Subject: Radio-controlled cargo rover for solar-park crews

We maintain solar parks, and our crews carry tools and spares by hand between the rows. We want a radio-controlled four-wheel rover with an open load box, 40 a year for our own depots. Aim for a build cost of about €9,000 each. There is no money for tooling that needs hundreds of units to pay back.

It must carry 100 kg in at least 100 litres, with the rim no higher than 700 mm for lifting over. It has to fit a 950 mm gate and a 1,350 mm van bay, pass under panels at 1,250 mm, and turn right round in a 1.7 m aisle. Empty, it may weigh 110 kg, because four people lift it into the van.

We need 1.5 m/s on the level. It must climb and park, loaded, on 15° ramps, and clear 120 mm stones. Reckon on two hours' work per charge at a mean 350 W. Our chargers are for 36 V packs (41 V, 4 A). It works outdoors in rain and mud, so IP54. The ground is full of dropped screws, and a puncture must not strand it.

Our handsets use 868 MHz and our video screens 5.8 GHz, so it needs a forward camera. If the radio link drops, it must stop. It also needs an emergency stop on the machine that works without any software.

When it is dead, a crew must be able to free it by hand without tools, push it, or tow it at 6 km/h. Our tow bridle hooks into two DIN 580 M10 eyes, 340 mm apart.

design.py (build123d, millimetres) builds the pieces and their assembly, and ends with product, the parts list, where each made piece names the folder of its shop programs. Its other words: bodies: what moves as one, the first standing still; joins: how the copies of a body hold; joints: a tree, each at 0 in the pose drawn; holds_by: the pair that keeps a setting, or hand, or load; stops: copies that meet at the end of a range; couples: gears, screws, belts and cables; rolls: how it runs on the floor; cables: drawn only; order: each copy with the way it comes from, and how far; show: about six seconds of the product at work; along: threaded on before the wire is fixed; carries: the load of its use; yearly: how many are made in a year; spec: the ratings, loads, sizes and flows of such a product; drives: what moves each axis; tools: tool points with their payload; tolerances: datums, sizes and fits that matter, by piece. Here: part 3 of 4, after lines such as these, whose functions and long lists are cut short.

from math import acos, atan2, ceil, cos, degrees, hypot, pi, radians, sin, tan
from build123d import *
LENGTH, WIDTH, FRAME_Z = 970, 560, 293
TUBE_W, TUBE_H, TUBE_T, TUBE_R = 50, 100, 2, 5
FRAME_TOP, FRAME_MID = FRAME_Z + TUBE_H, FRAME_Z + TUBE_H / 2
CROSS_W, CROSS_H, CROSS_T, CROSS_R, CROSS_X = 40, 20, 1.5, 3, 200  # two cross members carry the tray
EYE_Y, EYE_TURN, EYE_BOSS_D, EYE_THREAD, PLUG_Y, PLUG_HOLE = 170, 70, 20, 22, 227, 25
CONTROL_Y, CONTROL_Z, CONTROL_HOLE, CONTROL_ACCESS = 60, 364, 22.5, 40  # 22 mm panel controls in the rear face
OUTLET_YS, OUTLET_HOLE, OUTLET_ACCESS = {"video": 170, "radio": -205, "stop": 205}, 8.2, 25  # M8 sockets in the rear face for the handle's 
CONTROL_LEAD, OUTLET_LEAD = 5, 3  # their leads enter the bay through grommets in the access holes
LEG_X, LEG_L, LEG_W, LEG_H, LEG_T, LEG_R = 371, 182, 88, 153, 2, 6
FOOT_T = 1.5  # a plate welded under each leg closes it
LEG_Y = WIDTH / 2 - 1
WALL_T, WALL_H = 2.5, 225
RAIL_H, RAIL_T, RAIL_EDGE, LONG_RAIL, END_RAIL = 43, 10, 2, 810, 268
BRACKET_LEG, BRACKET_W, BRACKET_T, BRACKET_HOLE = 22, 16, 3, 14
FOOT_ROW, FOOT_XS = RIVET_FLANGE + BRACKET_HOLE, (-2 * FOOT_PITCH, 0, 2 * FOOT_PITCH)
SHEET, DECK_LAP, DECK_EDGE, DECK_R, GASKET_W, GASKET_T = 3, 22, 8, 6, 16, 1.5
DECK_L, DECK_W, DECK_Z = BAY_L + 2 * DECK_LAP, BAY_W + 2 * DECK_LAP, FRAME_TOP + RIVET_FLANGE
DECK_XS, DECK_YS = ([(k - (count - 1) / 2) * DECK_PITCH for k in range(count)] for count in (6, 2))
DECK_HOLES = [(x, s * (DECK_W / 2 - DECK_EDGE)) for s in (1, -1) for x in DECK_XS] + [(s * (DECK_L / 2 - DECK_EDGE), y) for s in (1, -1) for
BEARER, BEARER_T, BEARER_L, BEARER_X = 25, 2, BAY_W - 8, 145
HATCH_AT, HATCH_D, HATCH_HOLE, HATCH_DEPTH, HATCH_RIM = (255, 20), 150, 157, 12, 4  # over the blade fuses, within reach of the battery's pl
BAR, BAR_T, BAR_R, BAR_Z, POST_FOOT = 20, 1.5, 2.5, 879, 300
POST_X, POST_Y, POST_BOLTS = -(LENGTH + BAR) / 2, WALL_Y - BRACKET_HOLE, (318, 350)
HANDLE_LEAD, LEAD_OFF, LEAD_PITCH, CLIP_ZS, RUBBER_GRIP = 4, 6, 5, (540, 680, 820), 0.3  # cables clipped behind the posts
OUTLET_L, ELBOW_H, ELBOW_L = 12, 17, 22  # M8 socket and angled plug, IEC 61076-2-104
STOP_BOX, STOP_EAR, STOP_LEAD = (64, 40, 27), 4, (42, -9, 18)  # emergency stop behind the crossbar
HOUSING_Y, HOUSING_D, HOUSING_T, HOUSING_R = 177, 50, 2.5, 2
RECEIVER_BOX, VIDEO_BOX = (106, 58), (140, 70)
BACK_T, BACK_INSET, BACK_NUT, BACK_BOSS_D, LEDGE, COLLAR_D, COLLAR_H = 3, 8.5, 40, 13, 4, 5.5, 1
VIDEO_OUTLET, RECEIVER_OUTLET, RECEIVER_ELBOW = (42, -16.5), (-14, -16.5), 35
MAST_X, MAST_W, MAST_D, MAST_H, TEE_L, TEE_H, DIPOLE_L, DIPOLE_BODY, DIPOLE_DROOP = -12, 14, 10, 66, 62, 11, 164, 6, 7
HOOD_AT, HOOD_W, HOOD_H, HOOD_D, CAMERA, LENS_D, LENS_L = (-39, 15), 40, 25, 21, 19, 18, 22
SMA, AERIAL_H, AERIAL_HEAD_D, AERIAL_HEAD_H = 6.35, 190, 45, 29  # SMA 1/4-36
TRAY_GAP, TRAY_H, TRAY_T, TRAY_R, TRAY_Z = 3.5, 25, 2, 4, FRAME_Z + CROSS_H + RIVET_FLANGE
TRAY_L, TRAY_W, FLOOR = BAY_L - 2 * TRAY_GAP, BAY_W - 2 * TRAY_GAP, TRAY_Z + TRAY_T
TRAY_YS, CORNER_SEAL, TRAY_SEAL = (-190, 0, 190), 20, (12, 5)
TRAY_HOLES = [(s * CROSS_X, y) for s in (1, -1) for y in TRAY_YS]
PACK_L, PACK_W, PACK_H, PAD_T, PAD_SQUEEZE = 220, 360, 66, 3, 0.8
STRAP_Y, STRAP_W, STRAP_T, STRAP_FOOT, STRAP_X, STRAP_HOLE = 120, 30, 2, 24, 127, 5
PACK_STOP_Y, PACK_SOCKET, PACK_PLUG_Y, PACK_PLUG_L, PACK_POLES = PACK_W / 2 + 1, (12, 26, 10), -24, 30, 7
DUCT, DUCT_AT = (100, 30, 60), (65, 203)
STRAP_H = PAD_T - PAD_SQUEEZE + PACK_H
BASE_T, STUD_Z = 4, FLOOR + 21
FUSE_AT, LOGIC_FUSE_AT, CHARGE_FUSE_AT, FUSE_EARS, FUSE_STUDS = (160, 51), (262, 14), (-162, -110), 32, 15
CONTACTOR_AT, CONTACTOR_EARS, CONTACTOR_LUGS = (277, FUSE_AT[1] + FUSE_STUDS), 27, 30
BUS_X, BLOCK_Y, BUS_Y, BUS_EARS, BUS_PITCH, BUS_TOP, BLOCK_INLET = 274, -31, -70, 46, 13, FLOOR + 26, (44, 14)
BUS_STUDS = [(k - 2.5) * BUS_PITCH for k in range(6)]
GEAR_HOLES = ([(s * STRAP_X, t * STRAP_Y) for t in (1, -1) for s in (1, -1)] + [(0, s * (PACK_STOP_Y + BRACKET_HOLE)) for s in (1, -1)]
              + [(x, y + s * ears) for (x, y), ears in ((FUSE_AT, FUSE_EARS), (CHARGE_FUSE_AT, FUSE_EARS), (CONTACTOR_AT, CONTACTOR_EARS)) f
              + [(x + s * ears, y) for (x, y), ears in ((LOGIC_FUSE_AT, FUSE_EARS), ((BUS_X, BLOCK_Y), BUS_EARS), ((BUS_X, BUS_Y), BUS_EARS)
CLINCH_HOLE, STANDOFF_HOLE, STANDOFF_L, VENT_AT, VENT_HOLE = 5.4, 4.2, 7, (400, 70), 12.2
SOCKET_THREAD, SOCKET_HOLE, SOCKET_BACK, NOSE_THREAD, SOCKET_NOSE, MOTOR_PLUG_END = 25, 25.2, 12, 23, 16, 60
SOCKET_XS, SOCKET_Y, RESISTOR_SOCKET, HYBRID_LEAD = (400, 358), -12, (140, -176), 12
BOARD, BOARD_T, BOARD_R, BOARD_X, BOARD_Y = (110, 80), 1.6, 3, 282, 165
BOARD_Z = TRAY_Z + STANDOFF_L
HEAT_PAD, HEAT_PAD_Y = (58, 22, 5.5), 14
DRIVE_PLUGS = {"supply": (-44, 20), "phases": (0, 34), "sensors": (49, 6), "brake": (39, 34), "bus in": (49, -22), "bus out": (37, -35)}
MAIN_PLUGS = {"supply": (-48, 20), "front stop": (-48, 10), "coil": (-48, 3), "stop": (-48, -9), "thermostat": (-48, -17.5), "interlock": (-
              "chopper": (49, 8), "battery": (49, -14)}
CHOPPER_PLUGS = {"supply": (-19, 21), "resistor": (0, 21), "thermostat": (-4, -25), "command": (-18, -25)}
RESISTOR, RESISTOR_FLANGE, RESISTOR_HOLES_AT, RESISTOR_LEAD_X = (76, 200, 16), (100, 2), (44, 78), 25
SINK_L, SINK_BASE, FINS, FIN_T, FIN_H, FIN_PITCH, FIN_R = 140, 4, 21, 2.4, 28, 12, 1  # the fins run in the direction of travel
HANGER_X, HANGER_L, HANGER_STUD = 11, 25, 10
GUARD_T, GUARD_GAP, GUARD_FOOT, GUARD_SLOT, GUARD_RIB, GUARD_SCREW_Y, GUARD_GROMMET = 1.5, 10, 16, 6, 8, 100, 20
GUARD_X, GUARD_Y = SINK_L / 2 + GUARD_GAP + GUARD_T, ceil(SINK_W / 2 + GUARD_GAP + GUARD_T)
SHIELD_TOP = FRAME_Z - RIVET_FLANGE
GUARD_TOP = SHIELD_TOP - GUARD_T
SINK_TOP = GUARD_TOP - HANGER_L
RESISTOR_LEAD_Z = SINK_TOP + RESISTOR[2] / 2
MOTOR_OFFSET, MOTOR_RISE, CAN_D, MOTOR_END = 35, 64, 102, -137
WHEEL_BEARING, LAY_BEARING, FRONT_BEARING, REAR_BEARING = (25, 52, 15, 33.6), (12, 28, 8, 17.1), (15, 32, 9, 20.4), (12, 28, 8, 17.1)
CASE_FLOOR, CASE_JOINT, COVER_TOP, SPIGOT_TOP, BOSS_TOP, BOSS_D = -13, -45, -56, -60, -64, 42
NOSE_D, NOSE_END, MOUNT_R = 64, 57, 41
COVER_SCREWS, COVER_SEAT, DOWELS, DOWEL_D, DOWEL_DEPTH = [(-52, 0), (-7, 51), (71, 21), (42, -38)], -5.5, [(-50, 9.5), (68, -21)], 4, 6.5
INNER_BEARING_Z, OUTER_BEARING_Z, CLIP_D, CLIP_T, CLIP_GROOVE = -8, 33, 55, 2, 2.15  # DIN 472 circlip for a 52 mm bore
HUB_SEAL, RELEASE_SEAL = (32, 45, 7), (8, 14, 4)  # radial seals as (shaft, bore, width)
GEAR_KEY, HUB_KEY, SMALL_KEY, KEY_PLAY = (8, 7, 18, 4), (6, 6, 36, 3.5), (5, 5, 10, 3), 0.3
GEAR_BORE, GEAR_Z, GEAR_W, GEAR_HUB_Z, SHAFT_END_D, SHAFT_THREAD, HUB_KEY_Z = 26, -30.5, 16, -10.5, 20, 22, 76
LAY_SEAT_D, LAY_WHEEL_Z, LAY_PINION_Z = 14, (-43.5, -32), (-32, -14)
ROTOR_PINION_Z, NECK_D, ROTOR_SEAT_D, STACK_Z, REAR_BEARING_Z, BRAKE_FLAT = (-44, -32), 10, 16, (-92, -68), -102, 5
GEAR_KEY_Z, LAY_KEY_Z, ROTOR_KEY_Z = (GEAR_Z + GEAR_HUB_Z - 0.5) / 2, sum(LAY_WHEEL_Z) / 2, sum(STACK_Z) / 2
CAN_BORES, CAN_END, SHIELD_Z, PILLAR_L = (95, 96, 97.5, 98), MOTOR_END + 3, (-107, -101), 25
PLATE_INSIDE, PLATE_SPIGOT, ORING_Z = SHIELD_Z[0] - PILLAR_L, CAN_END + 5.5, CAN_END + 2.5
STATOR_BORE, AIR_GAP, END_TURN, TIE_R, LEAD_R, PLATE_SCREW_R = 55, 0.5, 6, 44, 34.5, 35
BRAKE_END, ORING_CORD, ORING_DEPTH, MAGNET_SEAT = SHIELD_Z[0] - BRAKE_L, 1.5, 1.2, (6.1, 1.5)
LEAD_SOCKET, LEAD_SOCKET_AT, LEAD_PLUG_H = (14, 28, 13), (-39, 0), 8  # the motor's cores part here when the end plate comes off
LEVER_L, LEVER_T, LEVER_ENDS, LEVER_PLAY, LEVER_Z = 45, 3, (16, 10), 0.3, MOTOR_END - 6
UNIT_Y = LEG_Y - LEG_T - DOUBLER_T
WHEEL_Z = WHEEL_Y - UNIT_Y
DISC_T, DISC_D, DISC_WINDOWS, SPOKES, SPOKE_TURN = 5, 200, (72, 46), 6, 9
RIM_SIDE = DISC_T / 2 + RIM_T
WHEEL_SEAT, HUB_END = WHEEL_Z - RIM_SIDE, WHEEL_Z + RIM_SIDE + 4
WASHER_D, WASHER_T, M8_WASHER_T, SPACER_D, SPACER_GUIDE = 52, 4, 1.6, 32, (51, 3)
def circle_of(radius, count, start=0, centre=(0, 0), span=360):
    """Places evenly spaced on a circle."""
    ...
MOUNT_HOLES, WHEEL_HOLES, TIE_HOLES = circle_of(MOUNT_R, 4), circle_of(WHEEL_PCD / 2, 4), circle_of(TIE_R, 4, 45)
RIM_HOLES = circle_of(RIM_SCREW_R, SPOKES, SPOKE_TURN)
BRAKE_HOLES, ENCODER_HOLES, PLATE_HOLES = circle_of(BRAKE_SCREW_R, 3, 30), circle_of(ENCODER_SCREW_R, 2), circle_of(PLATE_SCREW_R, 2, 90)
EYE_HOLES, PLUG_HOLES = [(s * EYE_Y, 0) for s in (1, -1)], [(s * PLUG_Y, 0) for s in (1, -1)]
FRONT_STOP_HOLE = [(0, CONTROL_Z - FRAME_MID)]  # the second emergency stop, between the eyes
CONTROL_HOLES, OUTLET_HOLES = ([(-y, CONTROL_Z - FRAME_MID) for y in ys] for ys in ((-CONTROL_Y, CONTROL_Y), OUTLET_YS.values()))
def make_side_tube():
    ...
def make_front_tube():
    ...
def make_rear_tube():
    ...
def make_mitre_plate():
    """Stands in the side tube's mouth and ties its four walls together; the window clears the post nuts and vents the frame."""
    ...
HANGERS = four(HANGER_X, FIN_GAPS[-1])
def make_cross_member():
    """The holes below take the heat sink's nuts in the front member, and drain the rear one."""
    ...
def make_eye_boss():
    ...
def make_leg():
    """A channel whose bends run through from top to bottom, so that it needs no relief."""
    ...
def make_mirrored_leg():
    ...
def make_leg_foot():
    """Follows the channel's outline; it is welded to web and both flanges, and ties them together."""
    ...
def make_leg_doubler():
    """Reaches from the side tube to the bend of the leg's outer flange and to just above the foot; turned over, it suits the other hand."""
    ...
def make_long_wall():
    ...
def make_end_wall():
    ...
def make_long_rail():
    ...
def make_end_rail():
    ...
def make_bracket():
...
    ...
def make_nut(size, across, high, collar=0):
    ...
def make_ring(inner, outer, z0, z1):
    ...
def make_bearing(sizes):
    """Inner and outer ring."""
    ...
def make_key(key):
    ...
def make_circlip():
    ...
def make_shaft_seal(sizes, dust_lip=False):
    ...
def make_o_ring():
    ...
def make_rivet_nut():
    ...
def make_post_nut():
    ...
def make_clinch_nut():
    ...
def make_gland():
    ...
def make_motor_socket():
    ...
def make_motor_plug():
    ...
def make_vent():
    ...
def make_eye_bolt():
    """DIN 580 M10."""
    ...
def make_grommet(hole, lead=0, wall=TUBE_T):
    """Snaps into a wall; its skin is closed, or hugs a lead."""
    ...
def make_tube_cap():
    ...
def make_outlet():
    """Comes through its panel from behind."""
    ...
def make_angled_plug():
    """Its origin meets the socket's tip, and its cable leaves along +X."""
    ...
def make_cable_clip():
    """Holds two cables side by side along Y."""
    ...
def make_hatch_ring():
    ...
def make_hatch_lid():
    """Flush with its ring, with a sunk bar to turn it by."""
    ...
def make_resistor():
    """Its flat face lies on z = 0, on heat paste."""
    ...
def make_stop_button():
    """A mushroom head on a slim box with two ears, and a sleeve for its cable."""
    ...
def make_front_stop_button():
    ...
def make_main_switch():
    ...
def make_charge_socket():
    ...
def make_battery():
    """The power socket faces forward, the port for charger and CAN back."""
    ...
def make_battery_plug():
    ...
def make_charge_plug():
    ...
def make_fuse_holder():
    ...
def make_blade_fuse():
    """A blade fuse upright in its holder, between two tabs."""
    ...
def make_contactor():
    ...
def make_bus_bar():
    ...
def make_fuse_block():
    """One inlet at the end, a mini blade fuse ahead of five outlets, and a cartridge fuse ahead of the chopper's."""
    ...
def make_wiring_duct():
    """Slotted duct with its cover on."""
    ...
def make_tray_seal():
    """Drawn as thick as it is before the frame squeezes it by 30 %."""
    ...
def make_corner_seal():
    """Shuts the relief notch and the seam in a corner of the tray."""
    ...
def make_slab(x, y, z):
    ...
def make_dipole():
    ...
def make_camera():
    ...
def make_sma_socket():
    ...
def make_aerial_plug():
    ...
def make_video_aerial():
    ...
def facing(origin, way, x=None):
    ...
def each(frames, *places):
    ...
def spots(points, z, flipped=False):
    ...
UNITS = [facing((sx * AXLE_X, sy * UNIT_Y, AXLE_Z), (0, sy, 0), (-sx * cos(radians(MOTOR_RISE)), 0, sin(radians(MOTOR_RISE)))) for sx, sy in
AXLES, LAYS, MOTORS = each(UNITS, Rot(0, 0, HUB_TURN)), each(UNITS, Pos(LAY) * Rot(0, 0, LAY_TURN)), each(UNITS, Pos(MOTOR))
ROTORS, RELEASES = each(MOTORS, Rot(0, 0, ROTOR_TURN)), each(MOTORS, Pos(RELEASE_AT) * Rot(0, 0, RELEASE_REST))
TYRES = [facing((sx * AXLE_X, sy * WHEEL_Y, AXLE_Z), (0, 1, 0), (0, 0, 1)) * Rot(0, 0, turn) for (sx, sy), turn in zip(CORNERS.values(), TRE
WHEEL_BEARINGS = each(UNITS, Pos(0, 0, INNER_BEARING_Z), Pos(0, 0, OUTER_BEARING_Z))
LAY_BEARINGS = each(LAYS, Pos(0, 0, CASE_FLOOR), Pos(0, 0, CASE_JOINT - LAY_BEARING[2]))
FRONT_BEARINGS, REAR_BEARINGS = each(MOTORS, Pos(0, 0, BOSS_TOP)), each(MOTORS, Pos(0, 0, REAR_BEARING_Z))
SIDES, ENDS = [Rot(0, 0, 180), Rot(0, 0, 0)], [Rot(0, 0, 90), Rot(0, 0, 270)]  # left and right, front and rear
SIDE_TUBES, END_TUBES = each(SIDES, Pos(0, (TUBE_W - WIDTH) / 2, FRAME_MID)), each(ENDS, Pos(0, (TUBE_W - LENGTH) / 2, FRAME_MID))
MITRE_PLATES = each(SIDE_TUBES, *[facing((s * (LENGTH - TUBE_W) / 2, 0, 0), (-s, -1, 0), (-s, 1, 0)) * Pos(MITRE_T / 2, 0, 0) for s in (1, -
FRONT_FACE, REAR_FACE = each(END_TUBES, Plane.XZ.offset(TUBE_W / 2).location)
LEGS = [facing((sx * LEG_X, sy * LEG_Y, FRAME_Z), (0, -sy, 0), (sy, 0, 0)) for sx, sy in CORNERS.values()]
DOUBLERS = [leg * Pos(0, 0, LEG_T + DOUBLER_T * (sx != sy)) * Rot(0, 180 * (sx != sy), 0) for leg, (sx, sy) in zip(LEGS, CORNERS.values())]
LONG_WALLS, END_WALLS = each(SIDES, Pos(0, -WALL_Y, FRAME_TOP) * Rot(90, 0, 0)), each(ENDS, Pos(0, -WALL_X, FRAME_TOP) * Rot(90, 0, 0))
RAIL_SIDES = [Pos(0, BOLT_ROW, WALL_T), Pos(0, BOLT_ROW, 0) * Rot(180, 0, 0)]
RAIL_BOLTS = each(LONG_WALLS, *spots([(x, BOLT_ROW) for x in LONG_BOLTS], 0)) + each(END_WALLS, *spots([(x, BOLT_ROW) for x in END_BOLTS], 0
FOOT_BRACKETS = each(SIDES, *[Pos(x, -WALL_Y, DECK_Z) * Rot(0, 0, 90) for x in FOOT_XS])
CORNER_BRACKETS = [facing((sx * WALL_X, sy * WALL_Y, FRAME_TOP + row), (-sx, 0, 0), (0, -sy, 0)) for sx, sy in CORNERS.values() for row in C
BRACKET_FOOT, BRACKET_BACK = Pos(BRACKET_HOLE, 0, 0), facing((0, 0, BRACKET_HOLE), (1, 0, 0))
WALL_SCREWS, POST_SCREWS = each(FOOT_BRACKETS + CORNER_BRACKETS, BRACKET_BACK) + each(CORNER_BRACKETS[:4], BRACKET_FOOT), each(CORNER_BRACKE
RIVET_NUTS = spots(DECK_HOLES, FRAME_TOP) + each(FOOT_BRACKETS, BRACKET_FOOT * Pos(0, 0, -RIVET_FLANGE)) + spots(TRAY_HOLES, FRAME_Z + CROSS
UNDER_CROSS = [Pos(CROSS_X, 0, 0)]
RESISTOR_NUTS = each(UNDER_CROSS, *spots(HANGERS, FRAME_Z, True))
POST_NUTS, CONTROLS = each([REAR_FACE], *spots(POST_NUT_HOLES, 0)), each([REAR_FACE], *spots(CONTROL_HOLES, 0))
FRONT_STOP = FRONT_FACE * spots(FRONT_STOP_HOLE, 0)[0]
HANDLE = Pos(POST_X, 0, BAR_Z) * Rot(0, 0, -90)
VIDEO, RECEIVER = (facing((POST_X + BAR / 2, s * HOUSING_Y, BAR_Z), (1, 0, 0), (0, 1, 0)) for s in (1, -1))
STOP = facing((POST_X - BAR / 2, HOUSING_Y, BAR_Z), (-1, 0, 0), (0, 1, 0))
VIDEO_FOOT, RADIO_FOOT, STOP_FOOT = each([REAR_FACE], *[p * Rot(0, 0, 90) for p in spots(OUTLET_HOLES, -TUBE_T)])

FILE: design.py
VIDEO_HEAD, RADIO_HEAD = VIDEO * spots([VIDEO_OUTLET], BACK_T, True)[0], RECEIVER * spots([RECEIVER_OUTLET], BACK_T, True)[0] * Rot(0, 0, 180 + RECEIVER_ELBOW)
HANDLE_SOCKETS, SOCKET_TIP = [VIDEO_FOOT, RADIO_FOOT, VIDEO_HEAD, RADIO_HEAD], Pos(0, 0, OUTLET_L)
OUTLET_NUTS = each([VIDEO_FOOT, RADIO_FOOT, STOP_FOOT], Pos(0, 0, TUBE_T)) + each([VIDEO_HEAD, RADIO_HEAD], Pos(0, 0, BACK_T))
CABLE_CLIPS = [facing((POST_X - BAR / 2, s * POST_Y + LEAD_PITCH / 2, z), (-1, 0, 0), (0, 1, 0)) for s in (1, -1) for z in CLIP_ZS]
PACK_STOPS = each(SIDES, Pos(0, -PACK_STOP_Y, FLOOR) * Rot(0, 0, -90))
BACK_NUTS = each([VIDEO, RECEIVER], *spots(circle_of(BACK_NUT, 2), BACK_T))
SCREW_SLEEVES = each(POST_SCREWS, Pos(0, 0, -WALL_T - BAR)) + each(BACK_NUTS, Pos(0, 0, -BACK_T - BAR))
CORNER_SEALS = corner_place(TRAY_L / 2 - TRAY_T - CORNER_SEAL / 2, TRAY_W / 2 - TRAY_T - CORNER_SEAL / 2, FLOOR)
CHARGE_PORT = facing((-PACK_L / 2, -CONTROL_Y, STUD_Z), (-1, 0, 0))
RECEIVER_SIZE, TRANSMITTER_SIZE = (28, 18, 6), (30, 30, 9)
FLIP = Rot(180, 0, 0)

if __name__ == "__main__":
    side_tube, cross_member, eye_boss, leg, mirrored_leg = make_side_tube(), make_cross_member(), make_eye_boss(), make_leg(), make_mirrored_leg()
    long_wall, end_wall, long_rail, end_rail, bracket, bearer = make_long_wall(), make_end_wall(), make_long_rail(), make_end_rail(), make_bracket(), make_deck_bearer()
    case, cover, can, shield, end_plate = make_gear_case(), make_gear_cover(), make_motor_can(), make_motor_shield(), make_end_plate()
    output_shaft, output_gear, layshaft, lay_wheel, rotor_shaft = make_output_shaft(), make_output_gear(), make_layshaft(), make_lay_wheel(), make_rotor_shaft()
    gear_spacer, bearing_spacer, hub, hub_washer, rim_half, tyre = make_gear_spacer(), make_bearing_spacer(), make_hub(), make_hub_washer(), make_rim_half(), make_tyre()
    stator, rotor, brake, brake_disc, encoder, magnet = make_stator(), make_rotor(), make_brake(), make_brake_disc(), make_encoder(), make_ring(0, 6, 0, 3)
    wheel_bearing, lay_bearing, front_bearing, rear_bearing = map(make_bearing, (WHEEL_BEARING, LAY_BEARING, FRONT_BEARING, REAR_BEARING))
    gear_key, hub_key, small_key = map(make_key, (GEAR_KEY, HUB_KEY, SMALL_KEY))
    doubler, wheel_disc, release_shaft, release_lever, release_seal = make_leg_doubler(), make_wheel_disc(), make_release_shaft(), make_release_lever(), make_shaft_seal(RELEASE_SEAL)
    mitre_plate, leg_foot, dirt_cap, inner_rim_half, rim_screw = make_mitre_plate(), make_leg_foot(), make_dirt_cap(), make_inner_rim_half(), make_button_screw()
    pillar, hanger, lead_socket, lead_plug = make_pillar(PILLAR_L, 6), make_pillar(HANGER_L, HANGER_STUD), make_lead_socket(), make_lead_plug()
    circlip, shaft_seal, o_ring, dowel, gland = make_circlip(), make_shaft_seal(HUB_SEAL, True), make_o_ring(), make_ring(0, DOWEL_D, 0, 12), make_gland()
    cap = {size: make_cap_screw(*size) for size in ((2, 10), (3, 25), (4, 10), (4, 60), (5, 50), (6, 35), (8, 20), (8, 25))}
    pan = {size: make_pan_screw(*size) for size in ((2.9, 9.5), (3, 6), (4, 8), (4, 10), (4, 12), (4, 25), (4, 30), (4, 35))}
    rail_bolt, lock_nut, rail_washer, m8_washer = make_hex_bolt(6, 40, 10, 4), make_nut(6, 10, 5.2, 1.8), make_ring(6.4, 12, 0, 1.6), make_ring(8.4, 16, 0, M8_WASHER_T)
    wall_nut, plain_nut, panel_nut, socket_nut = make_nut(4, 7, 3.2, 1.8), make_nut(4, 7, 3.2), make_nut(22, 27, 4), make_nut(SOCKET_THREAD, 30, 6)
    rivet_nut, post_nut, clinch_nut, standoff = make_rivet_nut(), make_post_nut(), make_clinch_nut(), make_ring(3, STANDOFF_HOLE, 0, STANDOFF_L)
    eye_bolt, plug, tube_cap = make_eye_bolt(), make_grommet(PLUG_HOLE), make_tube_cap()
    control_grommet, outlet_grommet = make_grommet(CONTROL_ACCESS, CONTROL_LEAD), make_grommet(OUTLET_ACCESS, OUTLET_LEAD)
    outlet, outlet_nut, angled_plug, cable_clip = make_outlet(), make_nut(8, 10, 2.5), make_angled_plug(), make_cable_clip()
    post_sleeve, screw_sleeve, corner_seal, bonded_seal = make_post_sleeve(), make_screw_sleeve(), make_corner_seal(), make_ring(4.1, 7.2, 0, BONDED_SEAL_T)
    lead_bush = make_ring(SHIELD_LEAD_HOLE - 2, SHIELD_LEAD_HOLE + RUBBER_GRIP, *SHIELD_Z)
    motor_socket, motor_plug, blade_fuse = make_motor_socket(), make_motor_plug(), make_blade_fuse()
    strap, duct, drive_board, heat_pad = make_battery_strap(), make_wiring_duct(), make_drive_board(), make_slab(*HEAT_PAD)

    assembly = Compound(children=[
        *[p * side_tube for p in SIDE_TUBES],  # Side tube
        *[p * mitre_plate for p in MITRE_PLATES],  # Mitre plate
        END_TUBES[0] * make_front_tube(),  # Front tube-1
        END_TUBES[1] * make_rear_tube(),  # Rear tube-1
        *[p * cross_member for p in each(ENDS, Pos(0, -CROSS_X, FRAME_Z + CROSS_H / 2))],  # Cross member
        *[p * leg for p in LEGS[::3]],  # Leg
        *[p * mirrored_leg for p in LEGS[1:3]],  # Mirrored leg
        *[p * Pos(0, FOOT_T - LEG_H, 0) * Rot(90, 0, 0) * leg_foot for p in LEGS],  # Leg foot
        *[p * doubler for p in DOUBLERS],  # Leg doubler
        *[FRONT_FACE * p * eye_boss for p in spots(EYE_HOLES, 0)],  # Eye boss
        *[FRONT_FACE * p * Rot(0, 0, EYE_TURN) * eye_bolt for p in spots(EYE_HOLES, 0)],  # Eye bolt
        *[FRONT_FACE * p * plug for p in spots(PLUG_HOLES, 0)],  # Blanking plug
        *[p * rivet_nut for p in RIVET_NUTS + RESISTOR_NUTS],  # Rivet nut
        *[p * post_nut for p in POST_NUTS],  # Post nut
        CONTROLS[0] * make_charge_socket(),  # Charge socket-1
        CONTROLS[1] * make_main_switch(),  # Main switch-1
        FRONT_STOP * make_front_stop_button(),  # Front stop button-1
        *[p * Pos(0, 0, -TUBE_T) * FLIP * panel_nut for p in CONTROLS + [FRONT_STOP]],  # Panel nut
        *[p * outlet for p in HANDLE_SOCKETS],  # Handle socket
        STOP_FOOT * outlet,  # Stop socket-1
        *[p * outlet_nut for p in OUTLET_NUTS],  # Outlet nut
        *[REAR_FACE * p * control_grommet for p in spots(CONTROL_HOLES, -TUBE_W, True)],  # Control grommet
        FRONT_FACE * spots(FRONT_STOP_HOLE, -TUBE_W, True)[0] * make_grommet(CONTROL_ACCESS, OUTLET_LEAD),  # Front grommet-1
        *[REAR_FACE * p * outlet_grommet for p in spots(OUTLET_HOLES, -TUBE_W, True)],  # Outlet grommet

        Pos(CROSS_X, 0, SHIELD_TOP) * make_heat_shield(),  # Heat shield-1
        facing((CROSS_X + RESISTOR_LEAD_X, -GUARD_Y, RESISTOR_LEAD_Z), (0, -1, 0)) * make_grommet(GUARD_GROMMET, HYBRID_LEAD, GUARD_T),  # Resistor grommet-1
        *[p * hanger for p in each(UNDER_CROSS, *spots(HANGERS, GUARD_TOP, True))],  # Hanger with thread lock
        Pos(CROSS_X, 0, SINK_TOP) * make_heat_sink(),  # Heat sink-1
        Pos(CROSS_X, 0, SINK_TOP) * make_resistor(),  # Braking resistor-1
        *[p * pan[4, 12] for p in each(UNDER_CROSS, *spots(RESISTOR_HOLES + HANGERS, SINK_TOP - SINK_BASE, True))],  # Resistor screw with thread lock
        *[p * plain_nut for p in each(UNDER_CROSS, *spots(RESISTOR_HOLES, SINK_TOP + RESISTOR_FLANGE[1]))],  # Resistor nut
        Pos(CROSS_X, 0, GUARD_TOP) * make_resistor_guard(),  # Resistor guard-1
        *[p * pan[4, 8] for p in each(UNDER_CROSS, *spots(GUARD_HOLES, GUARD_TOP - GUARD_T, True))],  # Guard screw with thread lock

        *[p * case for p in UNITS],  # Gear case
        *[p * cover for p in UNITS],  # Gear cover
        *[p * dowel for p in each(UNITS, *spots(DOWELS, CASE_JOINT + DOWEL_DEPTH - 12))],  # Dowel
        *[p * cap[5, 50] for p in each(UNITS, *spots(COVER_SCREWS, COVER_SEAT))],  # Cover screw with thread lock
        *[p * m8_washer for p in each(UNITS, *spots(MOUNT_HOLES, LEG_Y - UNIT_Y))],  # Mounting washer
        *[p * cap[8, 20] for p in each(UNITS, *spots(MOUNT_HOLES, LEG_Y - UNIT_Y + M8_WASHER_T))],  # Mounting screw with thread lock
        *[p * wheel_bearing[0] for p in WHEEL_BEARINGS],  # Wheel bearing inner
        *[p * wheel_bearing[1] for p in WHEEL_BEARINGS],  # Wheel bearing outer
        *[p * Pos(0, 0, INNER_BEARING_Z) * circlip for p in UNITS],  # Circlip
        *[p * Pos(0, 0, NOSE_END - HUB_SEAL[2]) * shaft_seal for p in UNITS],  # Shaft seal
        *[p * output_shaft for p in AXLES],  # Output shaft
        *[p * output_gear for p in AXLES],  # Output gear
        *[p * Pos(GEAR_BORE / 2 - GEAR_KEY[3], 0, GEAR_KEY_Z) * gear_key for p in AXLES],  # Gear key
        *[p * Pos(0, 0, GEAR_HUB_Z) * gear_spacer for p in AXLES],  # Gear spacer
        *[p * Pos(0, 0, INNER_BEARING_Z + WHEEL_BEARING[2]) * bearing_spacer for p in AXLES],  # Bearing spacer
        *[p * layshaft for p in LAYS],  # Layshaft
        *[p * lay_wheel for p in LAYS],  # Lay wheel
        *[p * Pos(LAY_SEAT_D / 2 - SMALL_KEY[3], 0, LAY_KEY_Z) * small_key for p in LAYS],  # Lay key
        *[p * lay_bearing[0] for p in LAY_BEARINGS],  # Lay bearing inner
        *[p * lay_bearing[1] for p in LAY_BEARINGS],  # Lay bearing outer
        *[p * rotor_shaft for p in ROTORS],  # Rotor shaft
        *[p * rotor for p in ROTORS],  # Rotor
        *[p * Pos(ROTOR_SEAT_D / 2 - SMALL_KEY[3], 0, ROTOR_KEY_Z) * small_key for p in ROTORS],  # Rotor key
        *[p * front_bearing[0] for p in FRONT_BEARINGS],  # Front bearing inner
        *[p * front_bearing[1] for p in FRONT_BEARINGS],  # Front bearing outer
        *[p * rear_bearing[0] for p in REAR_BEARINGS],  # Rear bearing inner
        *[p * rear_bearing[1] for p in REAR_BEARINGS],  # Rear bearing outer
        *[p * stator for p in MOTORS],  # Stator
        *[p * can for p in MOTORS],  # Motor can
        *[p * shield for p in MOTORS],  # Motor shield
        *[p * Pos(SHIELD_LEAD) * lead_bush for p in MOTORS],  # Lead bush
        *[p * cap[4, 60] for p in each(MOTORS, *spots(TIE_HOLES, SHIELD_Z[0], True))],  # Tie screw

        *[p * pillar for p in each(MOTORS, *spots(PLATE_HOLES, SHIELD_Z[0], True))],  # Pillar with thread lock
        *[p * Pos(*LEAD_SOCKET_AT, SHIELD_Z[0]) * lead_socket for p in MOTORS],  # Lead socket
        *[p * Pos(*LEAD_SOCKET_AT, SHIELD_Z[0]) * lead_plug for p in MOTORS],  # Lead plug
        *[p * brake for p in MOTORS],  # Brake
        *[p * brake_disc for p in ROTORS],  # Brake disc
        *[p * release_shaft for p in RELEASES],  # Release shaft
        *[p * cap[3, 25] for p in each(MOTORS, *spots(BRAKE_HOLES, BRAKE_END, True))],  # Brake screw
        *[p * Pos(0, 0, BRAKE_END + MAGNET_SEAT[1]) * FLIP * magnet for p in ROTORS],  # Encoder magnet
        *[p * encoder for p in MOTORS],  # Encoder
        *[p * pan[3, 6] for p in each(MOTORS, *spots(ENCODER_HOLES, BRAKE_END - 2, True))],  # Encoder screw with thread lock
        *[p * end_plate for p in MOTORS],  # End plate
        *[p * Pos(0, 0, ORING_Z) * o_ring for p in MOTORS],  # O-ring
        *[p * bonded_seal for p in each(MOTORS, *spots(PLATE_HOLES, MOTOR_END + PLATE_SEAT[1], True))],  # Bonded seal
        *[p * cap[4, 10] for p in each(MOTORS, *spots(PLATE_HOLES, MOTOR_END + PLATE_SEAT[1] - BONDED_SEAL_T, True))],  # Plate screw
        *[p * Pos(LEAD_R, 0, MOTOR_END) * FLIP * gland for p in MOTORS],  # Motor gland
        *[p * Pos(0, 0, MOTOR_END + RELEASE_SEAL[2]) * FLIP * release_seal for p in RELEASES],  # Release seal
        *[p * Pos(0, 0, LEVER_Z - LEVER_T) * release_lever for p in RELEASES],  # Release lever
        *[p * Pos(0, 0, LEVER_Z - LEVER_T) * FLIP * lock_nut for p in RELEASES],  # Release nut

        *[p * Pos(SHAFT_END_D / 2 - HUB_KEY[3], 0, HUB_KEY_Z) * hub_key for p in AXLES],  # Hub key
        *[p * hub for p in AXLES],  # Hub
        *[p * dirt_cap for p in AXLES],  # Dirt cap
        *[p * Pos(0, 0, HUB_END) * hub_washer for p in AXLES],  # Hub washer
        *[p * Pos(0, 0, HUB_END + WASHER_T) * m8_washer for p in AXLES],  # Washer
        *[p * Pos(0, 0, HUB_END + WASHER_T + M8_WASHER_T) * cap[8, 25] for p in AXLES],  # Hub screw with thread lock
        *[p * Pos(0, 0, WHEEL_Z - DISC_T / 2) * wheel_disc for p in AXLES],  # Wheel disc
        *[p * Pos(0, 0, WHEEL_Z + DISC_T / 2) * rim_half for p in AXLES],  # Rim half
        *[p * Pos(0, 0, WHEEL_Z - DISC_T / 2) * FLIP * inner_rim_half for p in AXLES],  # Inner rim half
        *[p * rim_screw for p in each(AXLES, *spots(RIM_HOLES, WHEEL_SEAT, True))],  # Rim screw with thread lock
        *[p * tyre for p in TYRES],  # Tyre
        *[p * m8_washer for p in each(AXLES, *spots(WHEEL_HOLES, WHEEL_Z + RIM_SIDE))],  # Wheel washer
        *[p * cap[8, 20] for p in each(AXLES, *spots(WHEEL_HOLES, WHEEL_Z + RIM_SIDE + M8_WASHER_T))],  # Wheel screw with thread lock

        Pos(0, 0, TRAY_Z) * make_tray(),  # Tray-1
        Pos(0, 0, TRAY_Z + TRAY_H - TRAY_SEAL[0]) * make_tray_seal(),  # Tray seal-1
        *[p * corner_seal for p in CORNER_SEALS],  # Corner seal
        *[p * pan[4, 12] for p in spots(TRAY_HOLES, FLOOR)],  # Tray screw with thread lock
        *[p * clinch_nut for p in spots(GEAR_HOLES, TRAY_Z, True) + BACK_NUTS + each(UNDER_CROSS, *spots(GUARD_HOLES, SHIELD_TOP))],  # Clinch nut
        *[p * standoff for p in spots(STANDOFFS, TRAY_Z)],  # Standoff
        *[p * motor_socket for p in spots(MOTOR_SOCKETS, TRAY_Z, True)],  # Motor socket
        Pos(*RESISTOR_SOCKET, TRAY_Z) * FLIP * motor_socket,  # Resistor socket-1
        *[p * socket_nut for p in spots([*MOTOR_SOCKETS, RESISTOR_SOCKET], FLOOR)],  # Socket nut
        *[p * motor_plug for p in spots(MOTOR_SOCKETS, TRAY_Z, True)],  # Motor plug
        Pos(*RESISTOR_SOCKET, TRAY_Z) * FLIP * motor_plug,  # Resistor plug-1
        Pos(*VENT_AT, TRAY_Z) * FLIP * make_vent(),  # Vent-1
        Pos(*VENT_AT, FLOOR) * make_nut(12, 15, 4),  # Vent nut-1
        Pos(0, 0, FLOOR) * make_battery_pad(),  # Battery pad-1
        Pos(0, 0, FLOOR + STRAP_H - PACK_H) * make_battery(),  # Battery-1
        Plane.YZ.offset(PACK_L / 2) * Pos(PACK_PLUG_Y, STUD_Z) * make_battery_plug(),  # Battery plug-1
        CHARGE_PORT * make_charge_plug(),  # Charge plug-1
        *[Pos(0, s * STRAP_Y, FLOOR) * strap for s in (1, -1)],  # Battery strap
        Pos(*FUSE_AT, FLOOR) * make_fuse_holder(),  # Fuse-1
        Pos(*CONTACTOR_AT, FLOOR) * make_contactor(),  # Contactor-1
        Pos(*LOGIC_FUSE_AT, FLOOR) * Rot(0, 0, 90) * blade_fuse,  # Logic fuse-1
        Pos(*CHARGE_FUSE_AT, FLOOR) * blade_fuse,  # Charge fuse-1
        Pos(BUS_X, BLOCK_Y, FLOOR) * make_fuse_block(),  # Fuse block-1
        Pos(BUS_X, BUS_Y, FLOOR) * make_bus_bar(),  # Bus bar-1
        *[p * duct for p in corner_place(*DUCT_AT, FLOOR)],  # Wiring duct
        *[p * pan[4, 8] for p in spots(GEAR_HOLES[:4], FLOOR + STRAP_T) + spots(GEAR_HOLES[4:6], FLOOR + BRACKET_T)],  # Strap screw with thread lock
        *[p * pan[4, 10] for p in spots(GEAR_HOLES[6:], FLOOR + BASE_T)],  # Equipment screw with thread lock
        *[p * Pos(0, HEAT_PAD_Y, FLOOR - BOARD_Z) * heat_pad for p in DRIVE_BOARDS],  # Thermal pad
        *[p * drive_board for p in DRIVE_BOARDS],  # Drive board
        MAIN_BOARD * make_main_board(),  # Main board-1
        CHOPPER_BOARD * make_chopper_board(),  # Chopper board-1
        *[p * pan[3, 6] for p in spots(STANDOFFS, BOARD_Z + BOARD_T)],  # Board screw with thread lock

        Pos(0, 0, FRAME_TOP) * make_deck_gasket(),  # Deck gasket-1
        Pos(0, 0, DECK_Z) * make_deck(),  # Deck-1
        *[p * bearer for p in each(ENDS, Pos(0, -BEARER_X, DECK_Z - BEARER / 2))],  # Deck bearer
        Pos(*HATCH_AT, DECK_Z + SHEET) * make_hatch_ring(),  # Hatch ring-1
        Pos(*HATCH_AT, DECK_Z + SHEET) * make_hatch_lid(),  # Hatch lid-1
        *[p * pan[4, 12] for p in spots(DECK_HOLES, DECK_Z + SHEET)],  # Deck screw with thread lock
        *[p * bracket for p in FOOT_BRACKETS + CORNER_BRACKETS + PACK_STOPS],  # Bracket
        *[p * BRACKET_FOOT * Pos(0, 0, BRACKET_T) * pan[4, 12] for p in FOOT_BRACKETS],  # Foot screw with thread lock
        *[p * long_wall for p in LONG_WALLS],  # Long wall
        *[p * end_wall for p in END_WALLS],  # End wall
        *[p * Pos(0, 0, -WALL_T) * FLIP * pan[4, 12] for p in WALL_SCREWS],  # Wall screw
        *[p * Pos(0, 0, -WALL_T - BAR) * FLIP * pan[4, 35] for p in POST_SCREWS],  # Post screw
        *[p * Pos(0, 0, BRACKET_T) * wall_nut for p in WALL_SCREWS + POST_SCREWS],  # Wall nut
        *[p * long_rail for p in each(LONG_WALLS, *RAIL_SIDES)],  # Long rail
        *[p * end_rail for p in each(END_WALLS, *RAIL_SIDES)],  # End rail
        *[p * Pos(0, 0, WALL_T + RAIL_T) * rail_bolt for p in RAIL_BOLTS],  # Rail bolt
        *[p * Pos(0, 0, -RAIL_T) * FLIP * rail_washer for p in RAIL_BOLTS],  # Rail washer
        *[p * Pos(0, 0, -RAIL_T - 1.6) * FLIP * lock_nut for p in RAIL_BOLTS],  # Rail nut

        HANDLE * Pos(-POST_Y, 0, 0) * make_left_post(),  # Left post-1
        HANDLE * Pos(POST_Y, 0, 0) * make_right_post(),  # Right post-1
        HANDLE * make_crossbar(),  # Crossbar-1
        *[p * post_sleeve for p in POST_NUTS],  # Post sleeve
        *[p * screw_sleeve for p in SCREW_SLEEVES],  # Screw sleeve
        *[p * cable_clip for p in CABLE_CLIPS],  # Cable clip
        *[Pos(POST_X, s * POST_Y, POST_FOOT) * tube_cap for s in (1, -1)],  # Tube cap
        *[p * Pos(0, 0, BAR) * cap[6, 35] for p in POST_NUTS],  # Handle screw
        VIDEO * make_video_back(),  # Video back-1
        VIDEO * make_video_housing(),  # Video housing-1
        RECEIVER * make_receiver_back(),  # Receiver back-1
        RECEIVER * make_receiver_housing(),  # Receiver housing-1
        VIDEO * Pos(0, 0, BACK_T) * make_video_gasket(),  # Video gasket-1
        RECEIVER * Pos(0, 0, BACK_T) * make_receiver_gasket(),  # Receiver gasket-1
        STOP * make_stop_button(),  # Emergency stop button-1
        *[STOP * p * pan[4, 30] for p in spots(circle_of(BACK_NUT, 2), STOP_EAR)],  # Stop screw with thread lock
        *[p * FLIP * pan[4, 25] for p in SCREW_SLEEVES[6:]],  # Crossbar screw with thread lock
        *[p * SOCKET_TIP * angled_plug for p in HANDLE_SOCKETS],  # Handle plug
        STOP_FOOT * SOCKET_TIP * angled_plug,  # Stop plug-1
        *[frame * p * pan[2.9, 9.5] for frame, size in ((VIDEO, VIDEO_BOX), (RECEIVER, RECEIVER_BOX)) for p in spots(back_screws(size), 0, True)],  # Housing screw
        VIDEO * Pos(0, 0, BACK_T) * make_slab(*TRANSMITTER_SIZE),  # Video transmitter-1
        VIDEO * Pos(*HOOD_AT, CAMERA_FACE) * make_camera(),  # Camera-1
        VIDEO * Pos(*HOOD_AT, CAMERA_FACE) * make_ring(14, LENS_D + 0.4, 0, HOUSING_T),  # Lens sealant-1
        *[VIDEO * p * cap[2, 10] for p in CAMERA_SCREWS],  # Camera screw
        VIDEO * SMA_PLACE * make_sma_socket(),  # SMA socket-1
        VIDEO * SMA_PLACE * make_nut(SMA, 8, 2),  # SMA nut-1
        VIDEO * SMA_PLACE * make_aerial_plug(),  # Antenna plug-1
        VIDEO * SMA_PLACE * make_video_aerial(),  # Video antenna-1
        RECEIVER * Pos(0, 0, BACK_T) * make_slab(*RECEIVER_SIZE),  # Radio receiver-1
        RECEIVER * facing((MAST_X, MAST_TOP - DIPOLE_BODY - 2, MAST_Z), (0, 1, 0), (1, 0, 0)) * make_dipole(),  # Dipole antenna-1
    ])


# Names of copies

def numbers(name, first, last):
    return [f"{name}-{n}" for n in range(first, last + 1)]


def every(name, count):
    return numbers(name, 1, count)


def of(k, name, count=1):
    """The copies of a piece that belong to corner k."""
    return numbers(name, k * count + 1, (k + 1) * count)


def point(frame, *at):
    return (frame * Pos(*at)).position


def way(frame, *direction):
    return point(frame, *direction) - frame.position


# Thread lock also seals the screws that pass through the tray, the gear cases and the backs of the housings
MOUNTING_SCREW, HUB_SCREW, WHEEL_SCREW, COVER_SCREW, ENCODER_SCREW, TRAY_SCREW, DECK_SCREW, FOOT_SCREW, STRAP_SCREW, EQUIPMENT_SCREW, BOARD_SCREW, CROSSBAR_SCREW, STOP_SCREW, RESISTOR_SCREW = (
    f"{name} screw with thread lock" for name in ("Mounting", "Hub", "Wheel", "Cover", "Encoder", "Tray", "Deck", "Foot", "Strap", "Equipment", "Board", "Crossbar", "Stop", "Resistor"))
PILLAR, HANGER, RIM_SCREW, GUARD_SCREW = (f"{name} with thread lock" for name in ("Pillar", "Hanger", "Rim screw", "Guard screw"))
TURNING = {"wheel": {"Output shaft": 1, "Output gear": 1, "Gear key": 1, "Gear spacer": 1, "Bearing spacer": 1, "Wheel bearing inner": 2, "Hub key": 1, "Hub": 1, "Hub washer": 1, "Washer": 1,
                     "Dirt cap": 1, HUB_SCREW: 1, "Wheel disc": 1, "Rim half": 1, "Inner rim half": 1, RIM_SCREW: SPOKES, "Tyre": 1, "Wheel washer": 4, WHEEL_SCREW: 4},
           "layshaft": {"Layshaft": 1, "Lay wheel": 1, "Lay key": 1, "Lay bearing inner": 2},
           "rotor": {"Rotor shaft": 1, "Rotor": 1, "Rotor key": 1, "Front bearing inner": 1, "Rear bearing inner": 1, "Brake disc": 1, "Encoder magnet": 1},
           "brake release": {"Release shaft": 1, "Release lever": 1, "Release nut": 1}}


# Joins

def drive_joins(k):
    """The small journals that enter a bearing already in place slide in and are bonded, so that no press load passes through the balls."""
    pairs = [("Output gear", 1, "Output shaft", "press"), ("Wheel bearing inner", 2, "Output shaft", "press"), ("Wheel bearing outer", 2, "Gear case", "glue"), ("Shaft seal", 1, "Gear case", "press"),
             ("Circlip", 1, "Gear case", "snap"), ("Dowel", 2, "Gear case", "press"), ("Lay wheel", 1, "Layshaft", "press"),
             ("Front bearing inner", 1, "Rotor shaft", "press"), ("Rear bearing inner", 1, "Rotor shaft", "glue"), ("Front bearing outer", 1, "Gear cover", "glue"), ("Rear bearing outer", 1, "Motor shield", "glue"),
             ("Rotor", 1, "Rotor shaft", "press"), ("Encoder magnet", 1, "Rotor shaft", "glue"), ("Stator", 1, "Motor can", "glue"), ("Motor shield", 1, "Motor can", "press"),
             ("Lead bush", 1, "Motor shield", "press"), ("Lead socket", 1, "Motor shield", "glue"), ("Lead plug", 1, "Lead socket", "snap"), ("Release seal", 1, "End plate", "press"),
             ("Dirt cap", 1, "Hub", "press"), ("Inner rim half", 1, "Tyre", "clamp"), ("Rim half", 1, "Wheel disc", "weld")]  # MIG stitches between the disc's teeth
    lay = [[f"Lay bearing outer-{2 * k + 1}", *of(k, "Gear case"), "glue"], *[[ring, *of(k, "Layshaft"), kind] for ring, kind in zip(of(k, "Lay bearing inner", 2), ("glue", "press"))]]
    return [[copy, *of(k, host), kind] for name, count, host, kind in pairs for copy in of(k, name, count)] + lay


LEG_NAMES, END_NAMES = ["Leg-1", "Mirrored leg-1", "Mirrored leg-2", "Leg-2"], ["Front tube-1", "Rear tube-1"]
GROMMETS = every("Control grommet", len(CONTROL_HOLES)) + every("Outlet grommet", len(OUTLET_HOLES))
NUT_HOSTS = [host for hosts, places in ((every("Side tube", 2), DECK_XS), (END_NAMES, DECK_YS), (every("Side tube", 2), FOOT_XS), (every("Cross member", 2), TRAY_YS), (["Cross member-1"], RESISTOR_NUTS))
             for host in hosts for _ in places]
BACKS, BACK_NUT_NAMES = ("Video back-1", "Receiver back-1"), [numbers("Clinch nut", first, first + 1) for first in (len(GEAR_HOLES) + 1, len(GEAR_HOLES) + 3)]
GUARD_NUTS = numbers("Clinch nut", len(GEAR_HOLES) + len(BACK_NUTS) + 1, len(GEAR_HOLES) + len(BACK_NUTS) + len(GUARD_HOLES))
joins = [
    *[[plate, f"Side tube-{k + 1}", "weld"] for k in range(2) for plate in of(k, "Mitre plate", 2)],  # MIG all round, dressed flush with the saw cut before the frame is closed
    *[[side, other, "weld"] for side in every("Side tube", 2) for other in END_NAMES + every("Cross member", 2)],  # MIG, mitres ground flush
    *[[name, tube, "weld"] for k, name in enumerate(LEG_NAMES) for tube in (f"Side tube-{k % 2 + 1}", END_NAMES[k // 2])],
    *[[f"Leg foot-{k + 1}", name, "weld"] for k, name in enumerate(LEG_NAMES)],  # one unbroken seam round both bends, dressed flush
    *[[f"Leg doubler-{k + 1}", host, "weld"] for k, name in enumerate(LEG_NAMES) for host in (name, f"Side tube-{k % 2 + 1}")],  # all round, with the holes pinned in line
    *[[boss, "Front tube-1", "weld"] for boss in every("Eye boss", 2)],
    *[[post, "Crossbar-1", "weld"] for post in ("Left post-1", "Right post-1")],
    *[[copy, post, "weld"] for k, post in enumerate(("Right post-1", "Left post-1")) for copy in of(k, "Post sleeve", 2)],
    *[[copy, host, "weld"] for k, host in enumerate(("Left post-1", "Right post-1", "Crossbar-1", "Crossbar-1")) for copy in of(k, "Screw sleeve", 2)],  # the sleeves are fused in by TIG and dressed flush
    *[[copy, post, "glue"] for k, post in enumerate(("Left post-1", "Right post-1")) for copy in of(k, "Cable clip", len(CLIP_ZS))],  # self-adhesive
    *[[bearer, "Deck-1", "weld"] for bearer in every("Deck bearer", 2)],  # TIG stitches
    *[[nut, host, "crimp"] for nut, host in zip(every("Rivet nut", len(NUT_HOSTS)), NUT_HOSTS)],
    *[[nut, "Rear tube-1", "crimp"] for nut in every("Post nut", 4)],
    *[[copy, "Front tube-1", "snap"] for copy in every("Blanking plug", 2)],
    *[[copy, "Rear tube-1", "snap"] for copy in GROMMETS],
    ["Front grommet-1", "Front tube-1", "snap"],
    ["Resistor grommet-1", "Heat shield-1", "snap"],
    ["Hatch ring-1", "Deck-1", "glue"],  # polyurethane sealant
    ["Battery plug-1", "Battery-1", "press"], ["Charge plug-1", "Battery-1", "press"],
    *[[copy, "Tray-1", "press"] for copy in every("Clinch nut", len(GEAR_HOLES)) + every("Standoff", len(STANDOFFS))],
    *[[copy, back, "press"] for back, nuts in zip((*BACKS, "Heat shield-1"), (*BACK_NUT_NAMES, GUARD_NUTS)) for copy in nuts],
    *[[copy, "Tray-1", "glue"] for copy in every("Thermal pad", 4) + every("Corner seal", 4) + every("Wiring duct", 4)],  # self-adhesive
    ["Tube cap-1", "Left post-1", "press"], ["Tube cap-2", "Right post-1", "press"],  # their gripping ribs are not drawn
    ["Tray seal-1", "Tray-1", "glue"], ["Battery pad-1", "Tray-1", "glue"], ["Deck gasket-1", "Deck-1", "glue"],  # self-adhesive
    ["Video gasket-1", "Video back-1", "glue"], ["Receiver gasket-1", "Receiver back-1", "glue"], ["Lens sealant-1", "Video housing-1", "glue"], ["Lens sealant-1", "Camera-1", "glue"],
    ["Video transmitter-1", "Video back-1", "glue"], ["Radio receiver-1", "Receiver back-1", "glue"], ["Dipole antenna-1", "Receiver housing-1", "glue"],
    *[join for k in range(4) for join in drive_joins(k)],
]


# Order of assembly

ABOVE, BELOW, AHEAD, BEHIND = (0, 0, 1), (0, 0, -1), (1, 0, 0), (-1, 0, 0)


def put(copies, source=None, travel=60):
    copies = [copies] if isinstance(copies, str) else copies
    return {"put": copies, "from": tuple(source), "travel": travel} if source else {"put": copies}


def group(name, steps, source, travel):
    return [{"group": name, "steps": steps}, put("@" + name, source, travel)]


def gearmotor_steps(k):
    """The output shaft is pressed home against a sleeve under the outer bearing's inner ring; the seal follows."""
    out, inside = way(UNITS[k], 0, 0, 1), way(UNITS[k], 0, 0, -1)
    one = lambda name, source=None, travel=60, count=1: put(of(k, name, count), source, travel)
    bearing = lambda name, number, source, travel: put([f"{name} bearing {ring}-{number}" for ring in ("inner", "outer")], source, travel)
    shield = group(f"shield {k + 1}", [one("Motor shield"), bearing("Rear", k + 1, out, 15), one("Lead bush", inside, 15)], inside, 50)
    return [
        one("Gear case"), bearing("Wheel", 2 * k + 2, inside, 100), one("Bearing spacer", inside, 90), bearing("Wheel", 2 * k + 1, inside, 60), one("Circlip", inside), bearing("Lay", 2 * k + 1, inside, 50),
        *group(f"output {k + 1}", [one("Output shaft"), one("Gear key", way(AXLES[k], 1, 0, 0), 20), one("Output gear", out, 140), one("Gear spacer", out, 120)], inside, 155), one("Shaft seal", out),
        *group(f"lay {k + 1}", [one("Layshaft"), one("Lay key", way(LAYS[k], 1, 0, 0), 20), one("Lay wheel", inside, 30), bearing("Lay", 2 * k + 2, inside, 15)], inside, 50),
        one("Dowel", inside, 20, 2), one("Gear cover", inside, 20), one(COVER_SCREW, out, 165, 4),
        *group(f"rotor {k + 1}", [one("Rotor shaft"), bearing("Front", k + 1, out, 40), one("Rotor key", way(ROTORS[k], 1, 0, 0), 20), one("Rotor", inside, 65)], inside, 50),
        *group(f"stator {k + 1}", [one("Motor can"), one("Stator", inside, 80), *shield], inside, 80),
        one("Tie screw", inside, 95, 4), one(PILLAR, inside, 40, 2), one("Lead socket", inside, 30),
        put(of(k, "Brake") + of(k, "Brake disc") + of(k, "Release shaft"), inside, 35), one("Brake screw", inside, 60, 3),
        one("Encoder magnet", inside, 35), one("Encoder", inside, 35), one(ENCODER_SCREW, inside, 35, 2), one("Lead plug", inside, 45),
        *group(f"end plate {k + 1}", [one("End plate"), one("O-ring", out, 10), one("Motor gland", inside, 15), one("Release seal", inside, 10)], inside, 30),
        one("Bonded seal", inside, 30, 2), one("Plate screw", inside, 40, 2), one("Release lever", inside, 25), one("Release nut", inside, 25)]


def corner_steps(k):
    out, inside = way(UNITS[k], 0, 0, 1), way(UNITS[k], 0, 0, -1)
    wheel = [put(of(k, "Rim half")), put(of(k, "Wheel disc"), inside, 10), put(of(k, "Tyre"), inside, 115), put(of(k, "Inner rim half"), inside, 60), put(of(k, RIM_SCREW, SPOKES), inside, 60)]
    return [
        {"group": f"gearmotor {k + 1}", "steps": gearmotor_steps(k)}, {"put": [f"@gearmotor {k + 1}"], "path": [tuple(inside * 195), (0, 0, -170)]},
        put(of(k, "Mounting washer", 4), out, 110), put(of(k, MOUNTING_SCREW, 4), out, 120), put(of(k, "Hub key"), way(AXLES[k], 1, 0, 0), 20),
        *group(f"hub {k + 1}", [put(of(k, "Hub")), put(of(k, "Dirt cap"), inside, 20)], out, 60), *group(f"wheel {k + 1}", wheel, out, 90),
        put(of(k, "Wheel washer", 4), out), put(of(k, WHEEL_SCREW, 4), out, 80), *[put(of(k, name), out) for name in ("Hub washer", "Washer", HUB_SCREW)]]


def driven(name, frames, travel=30):
    """Fasteners that come along the Z axis of their places: one step for each direction."""
    steps = {}
    for copy, frame in zip(name, frames):
        steps.setdefault(tuple(round(v) for v in way(frame, 0, 0, 1)), []).append(copy)
    return [put(copies, source, travel) for source, copies in steps.items()]


def flipped(frames):
    return each(frames, FLIP)


def side_steps(k):
    """Each mitre plate slides into its end of the side tube."""
    return [put(f"Side tube-{k + 1}"), *[put(plate, way(SIDE_TUBES[k], s, 0, 0)) for plate, s in zip(of(k, "Mitre plate", 2), (1, -1))]]


frame_steps = [
    *side_steps(0), put("Front tube-1", (0, -1, 0)), put("Rear tube-1", (0, -1, 0)), put(every("Cross member", 2), ABOVE, 110), *group("right side", side_steps(1), (0, -1, 0), 60),
    put(every("Eye boss", 2), AHEAD), put(LEG_NAMES, BELOW, 20), put(every("Leg doubler", 4)[::2], (0, -1, 0), 90), put(every("Leg doubler", 4)[1::2], (0, 1, 0), 90), put(every("Leg foot", 4), BELOW, 20),
    put(every("Rivet nut", len(RIVET_NUTS)), ABOVE, 100), put(numbers("Rivet nut", len(RIVET_NUTS) + 1, len(NUT_HOSTS)), BELOW, 20), put(every("Post nut", 4), BEHIND, 25),
    put(every("Eye bolt", 2) + every("Blanking plug", 2), AHEAD, 25), put(["Charge socket-1", "Main switch-1"], BEHIND, 40), put(every("Panel nut", 2), AHEAD),
    put("Front stop button-1", AHEAD, 40), put("Panel nut-3", BEHIND),
    put([*every("Handle socket", 2), "Stop socket-1"], AHEAD, 70), put(every("Outlet nut", 3), BEHIND, 15)]
# The resistor's lead is passed through the grommet before its plug is fitted
resistor_steps = [
    *group("heat shield", [put("Heat shield-1"), put(GUARD_NUTS, ABOVE, 10), put("Resistor grommet-1", (0, -1, 0), 10)], BELOW, 20), put(every(HANGER, 4), BELOW, 90),
    *group("heat sink", [put("Heat sink-1"), put("Braking resistor-1", ABOVE, 10), put(of(0, RESISTOR_SCREW, 4), BELOW, 45), put(every("Resistor nut", 4), ABOVE, 20)], BELOW, 70),
    put(of(1, RESISTOR_SCREW, 4), BELOW, 55), put("Resistor guard-1", BELOW, 75), put(every(GUARD_SCREW, 4), BELOW, 80)]
tray_steps = [
    put("Tray-1"), put(every("Clinch nut", len(GEAR_HOLES)) + every("Standoff", len(STANDOFFS)), BELOW, 15), put([*every("Motor socket", 4), "Resistor socket-1", "Vent-1"], BELOW, 15),
    put(every("Socket nut", 5) + ["Vent nut-1"], ABOVE, 30), put("Tray seal-1", ABOVE, 30),
    put(["Battery pad-1", "Fuse-1", "Logic fuse-1", "Charge fuse-1", "Contactor-1", "Fuse block-1", "Bus bar-1", *every("Thermal pad", 4), *every("Corner seal", 4), *every("Wiring duct", 4), *numbers("Bracket", 15, 16)], ABOVE, 35),
    put([*every("Drive board", 4), "Main board-1", "Chopper board-1"], ABOVE, 35), put(every(BOARD_SCREW, len(STANDOFFS)), ABOVE), put("Battery-1", ABOVE), put(every("Battery strap", 2), ABOVE, 80),
    put(every(STRAP_SCREW, 6) + every(EQUIPMENT_SCREW, len(GEAR_HOLES) - 6), ABOVE, 90)]
video_steps = [
    put("Video housing-1"), put("Camera-1", BEHIND, 100), *driven(every("Camera screw", 2), each([VIDEO], *CAMERA_SCREWS)), {"put": ["SMA socket-1"], "path": [(0, 0, -20), (-40, 0, 0)]}, put("SMA nut-1", ABOVE, 15),
    {"put": ["Lens sealant-1"], "in_place": "poured"}, put(["Antenna plug-1", "Video antenna-1"], ABOVE, 15),
    *group("video back", [put("Video back-1"), put([*BACK_NUT_NAMES[0], "Handle socket-3"], AHEAD, 15), put(["Video transmitter-1", "Video gasket-1"], AHEAD, 15), put("Outlet nut-4", BEHIND, 15)], BEHIND, 20),
    put(of(0, "Housing screw", 4), BEHIND, 15)]
receiver_steps = [
    put("Receiver housing-1"), put("Dipole antenna-1", ABOVE, 15),
    *group("receiver back", [put("Receiver back-1"), put([*BACK_NUT_NAMES[1], "Handle socket-4"], AHEAD, 15), put(["Radio receiver-1", "Receiver gasket-1"], AHEAD, 15), put("Outlet nut-5", BEHIND, 15)], BEHIND, 20),
    put(of(1, "Housing screw", 4), BEHIND, 15)]
box_steps = [
    put(every("Bracket", 6), ABOVE, 20), put(every(FOOT_SCREW, 6), ABOVE), *driven(every("Long wall", 2), LONG_WALLS), *driven(every("End wall", 2), END_WALLS),
    put(numbers("Bracket", 7, 10), BEHIND, 30), put(numbers("Bracket", 11, 14), AHEAD, 30), *driven(every("Wall screw", len(WALL_SCREWS)), flipped(WALL_SCREWS), 20),
    *driven(every("Wall nut", len(WALL_SCREWS)), WALL_SCREWS)]
rail_steps = [
    *driven(every("Long rail", 4), each(LONG_WALLS, *RAIL_SIDES)), *driven(every("End rail", 4), each(END_WALLS, *RAIL_SIDES)), *driven(every("Rail bolt", 12), RAIL_BOLTS, 40),
    *driven(every("Rail washer", 12), flipped(RAIL_BOLTS)), *driven(every("Rail nut", 12), flipped(RAIL_BOLTS))]
order = [
    *frame_steps, *resistor_steps, *[step for k in range(4) for step in corner_steps(k)],
    *group("tray", tray_steps, ABOVE, 120), put(every(TRAY_SCREW, len(TRAY_HOLES)), ABOVE, 100), put(GROMMETS, AHEAD, 10), put("Front grommet-1", BEHIND, 10), put([*every("Motor plug", 4), "Resistor plug-1"], BELOW, 15),
    {"put": ["Battery plug-1"], "path": [(15, 0, 0), (0, 0, 70)]}, {"put": ["Charge plug-1"], "path": [(-15, 0, 0), (0, 0, 70)]},
    *group("deck", [put("Deck-1"), put(every("Deck bearer", 2), BELOW, 20), put("Deck gasket-1", BELOW, 35), put(["Hatch ring-1", "Hatch lid-1"], ABOVE, 65)], ABOVE, 40),
    put(every(DECK_SCREW, len(DECK_HOLES)), ABOVE, 60),
    *box_steps,
    *group("handle", [put("Crossbar-1"), put(["Left post-1", "Right post-1"], BELOW, 30), put(every("Post sleeve", 4) + every("Screw sleeve", 8), BEHIND, 25), put(every("Tube cap", 2), BELOW, 20)], BEHIND, 40),
    put(every("Handle screw", 4) + every("Post screw", 4), BEHIND, 45), put(numbers("Wall nut", len(WALL_SCREWS) + 1, len(WALL_SCREWS) + 4), AHEAD, 30),
    *rail_steps, *group("video", video_steps, AHEAD, 30), *group("receiver", receiver_steps, AHEAD, 30), put("Emergency stop button-1", BEHIND, 20),
    put(every(STOP_SCREW, 2) + every(CROSSBAR_SCREW, 2), BEHIND, 80), put([*every("Cable clip", len(CABLE_CLIPS)), *every("Handle plug", 4), "Stop plug-1"], BEHIND, 70)]

# Cables

def lead(d, colour, *corners):
    """A cable on the chassis through corners, bent at 3.3 diameters."""
    corners = [Vector(c) for c in corners]
    runs = [(b - a).normalized() for a, b in zip(corners, corners[1:])]
    through = [(corners[0], runs[0])]
    for corner, before, after in zip(corners[1:], runs, runs[1:]):
        reach = 3.3 * d * tan(radians(before.get_angle(after)) / 2)
        through += [(corner - before * reach, before), (corner + after * reach, after)]
    return {"d": d, "finish": f"{colour} rubber", "through": [["chassis", tuple(p), tuple(run)] for p, run in through + [(corners[-1], runs[-1])]]}


def arch(d, colour, start, z, end, *between):
    """Up from one terminal, across at height z, and down to another."""
    start, end = Vector(start), Vector(end)
    return lead(d, colour, start, (start.X, start.Y, z), *[(x, y, z) for x, y in between], (end.X, end.Y, z), end)


def drive_plug(k, name, dx=0):
    return point(DRIVE_BOARDS[k], DRIVE_PLUGS[name][0] + dx, DRIVE_PLUGS[name][1], PLUG_H)


def main_plug(name, dy=0):
    return point(MAIN_BOARD, MAIN_PLUGS[name][0], MAIN_PLUGS[name][1] + dy, PLUG_H)


def chopper_plug(name, dx=0):
    return point(CHOPPER_BOARD, CHOPPER_PLUGS[name][0] + dx, CHOPPER_PLUGS[name][1], PLUG_H)


def stud(pole, n):
    """An outlet of the fuse block, or for the minus pole a stud of the bus bar."""
    return BUS_X + BUS_STUDS[n], BLOCK_Y if pole > 0 else BUS_Y, BUS_TOP
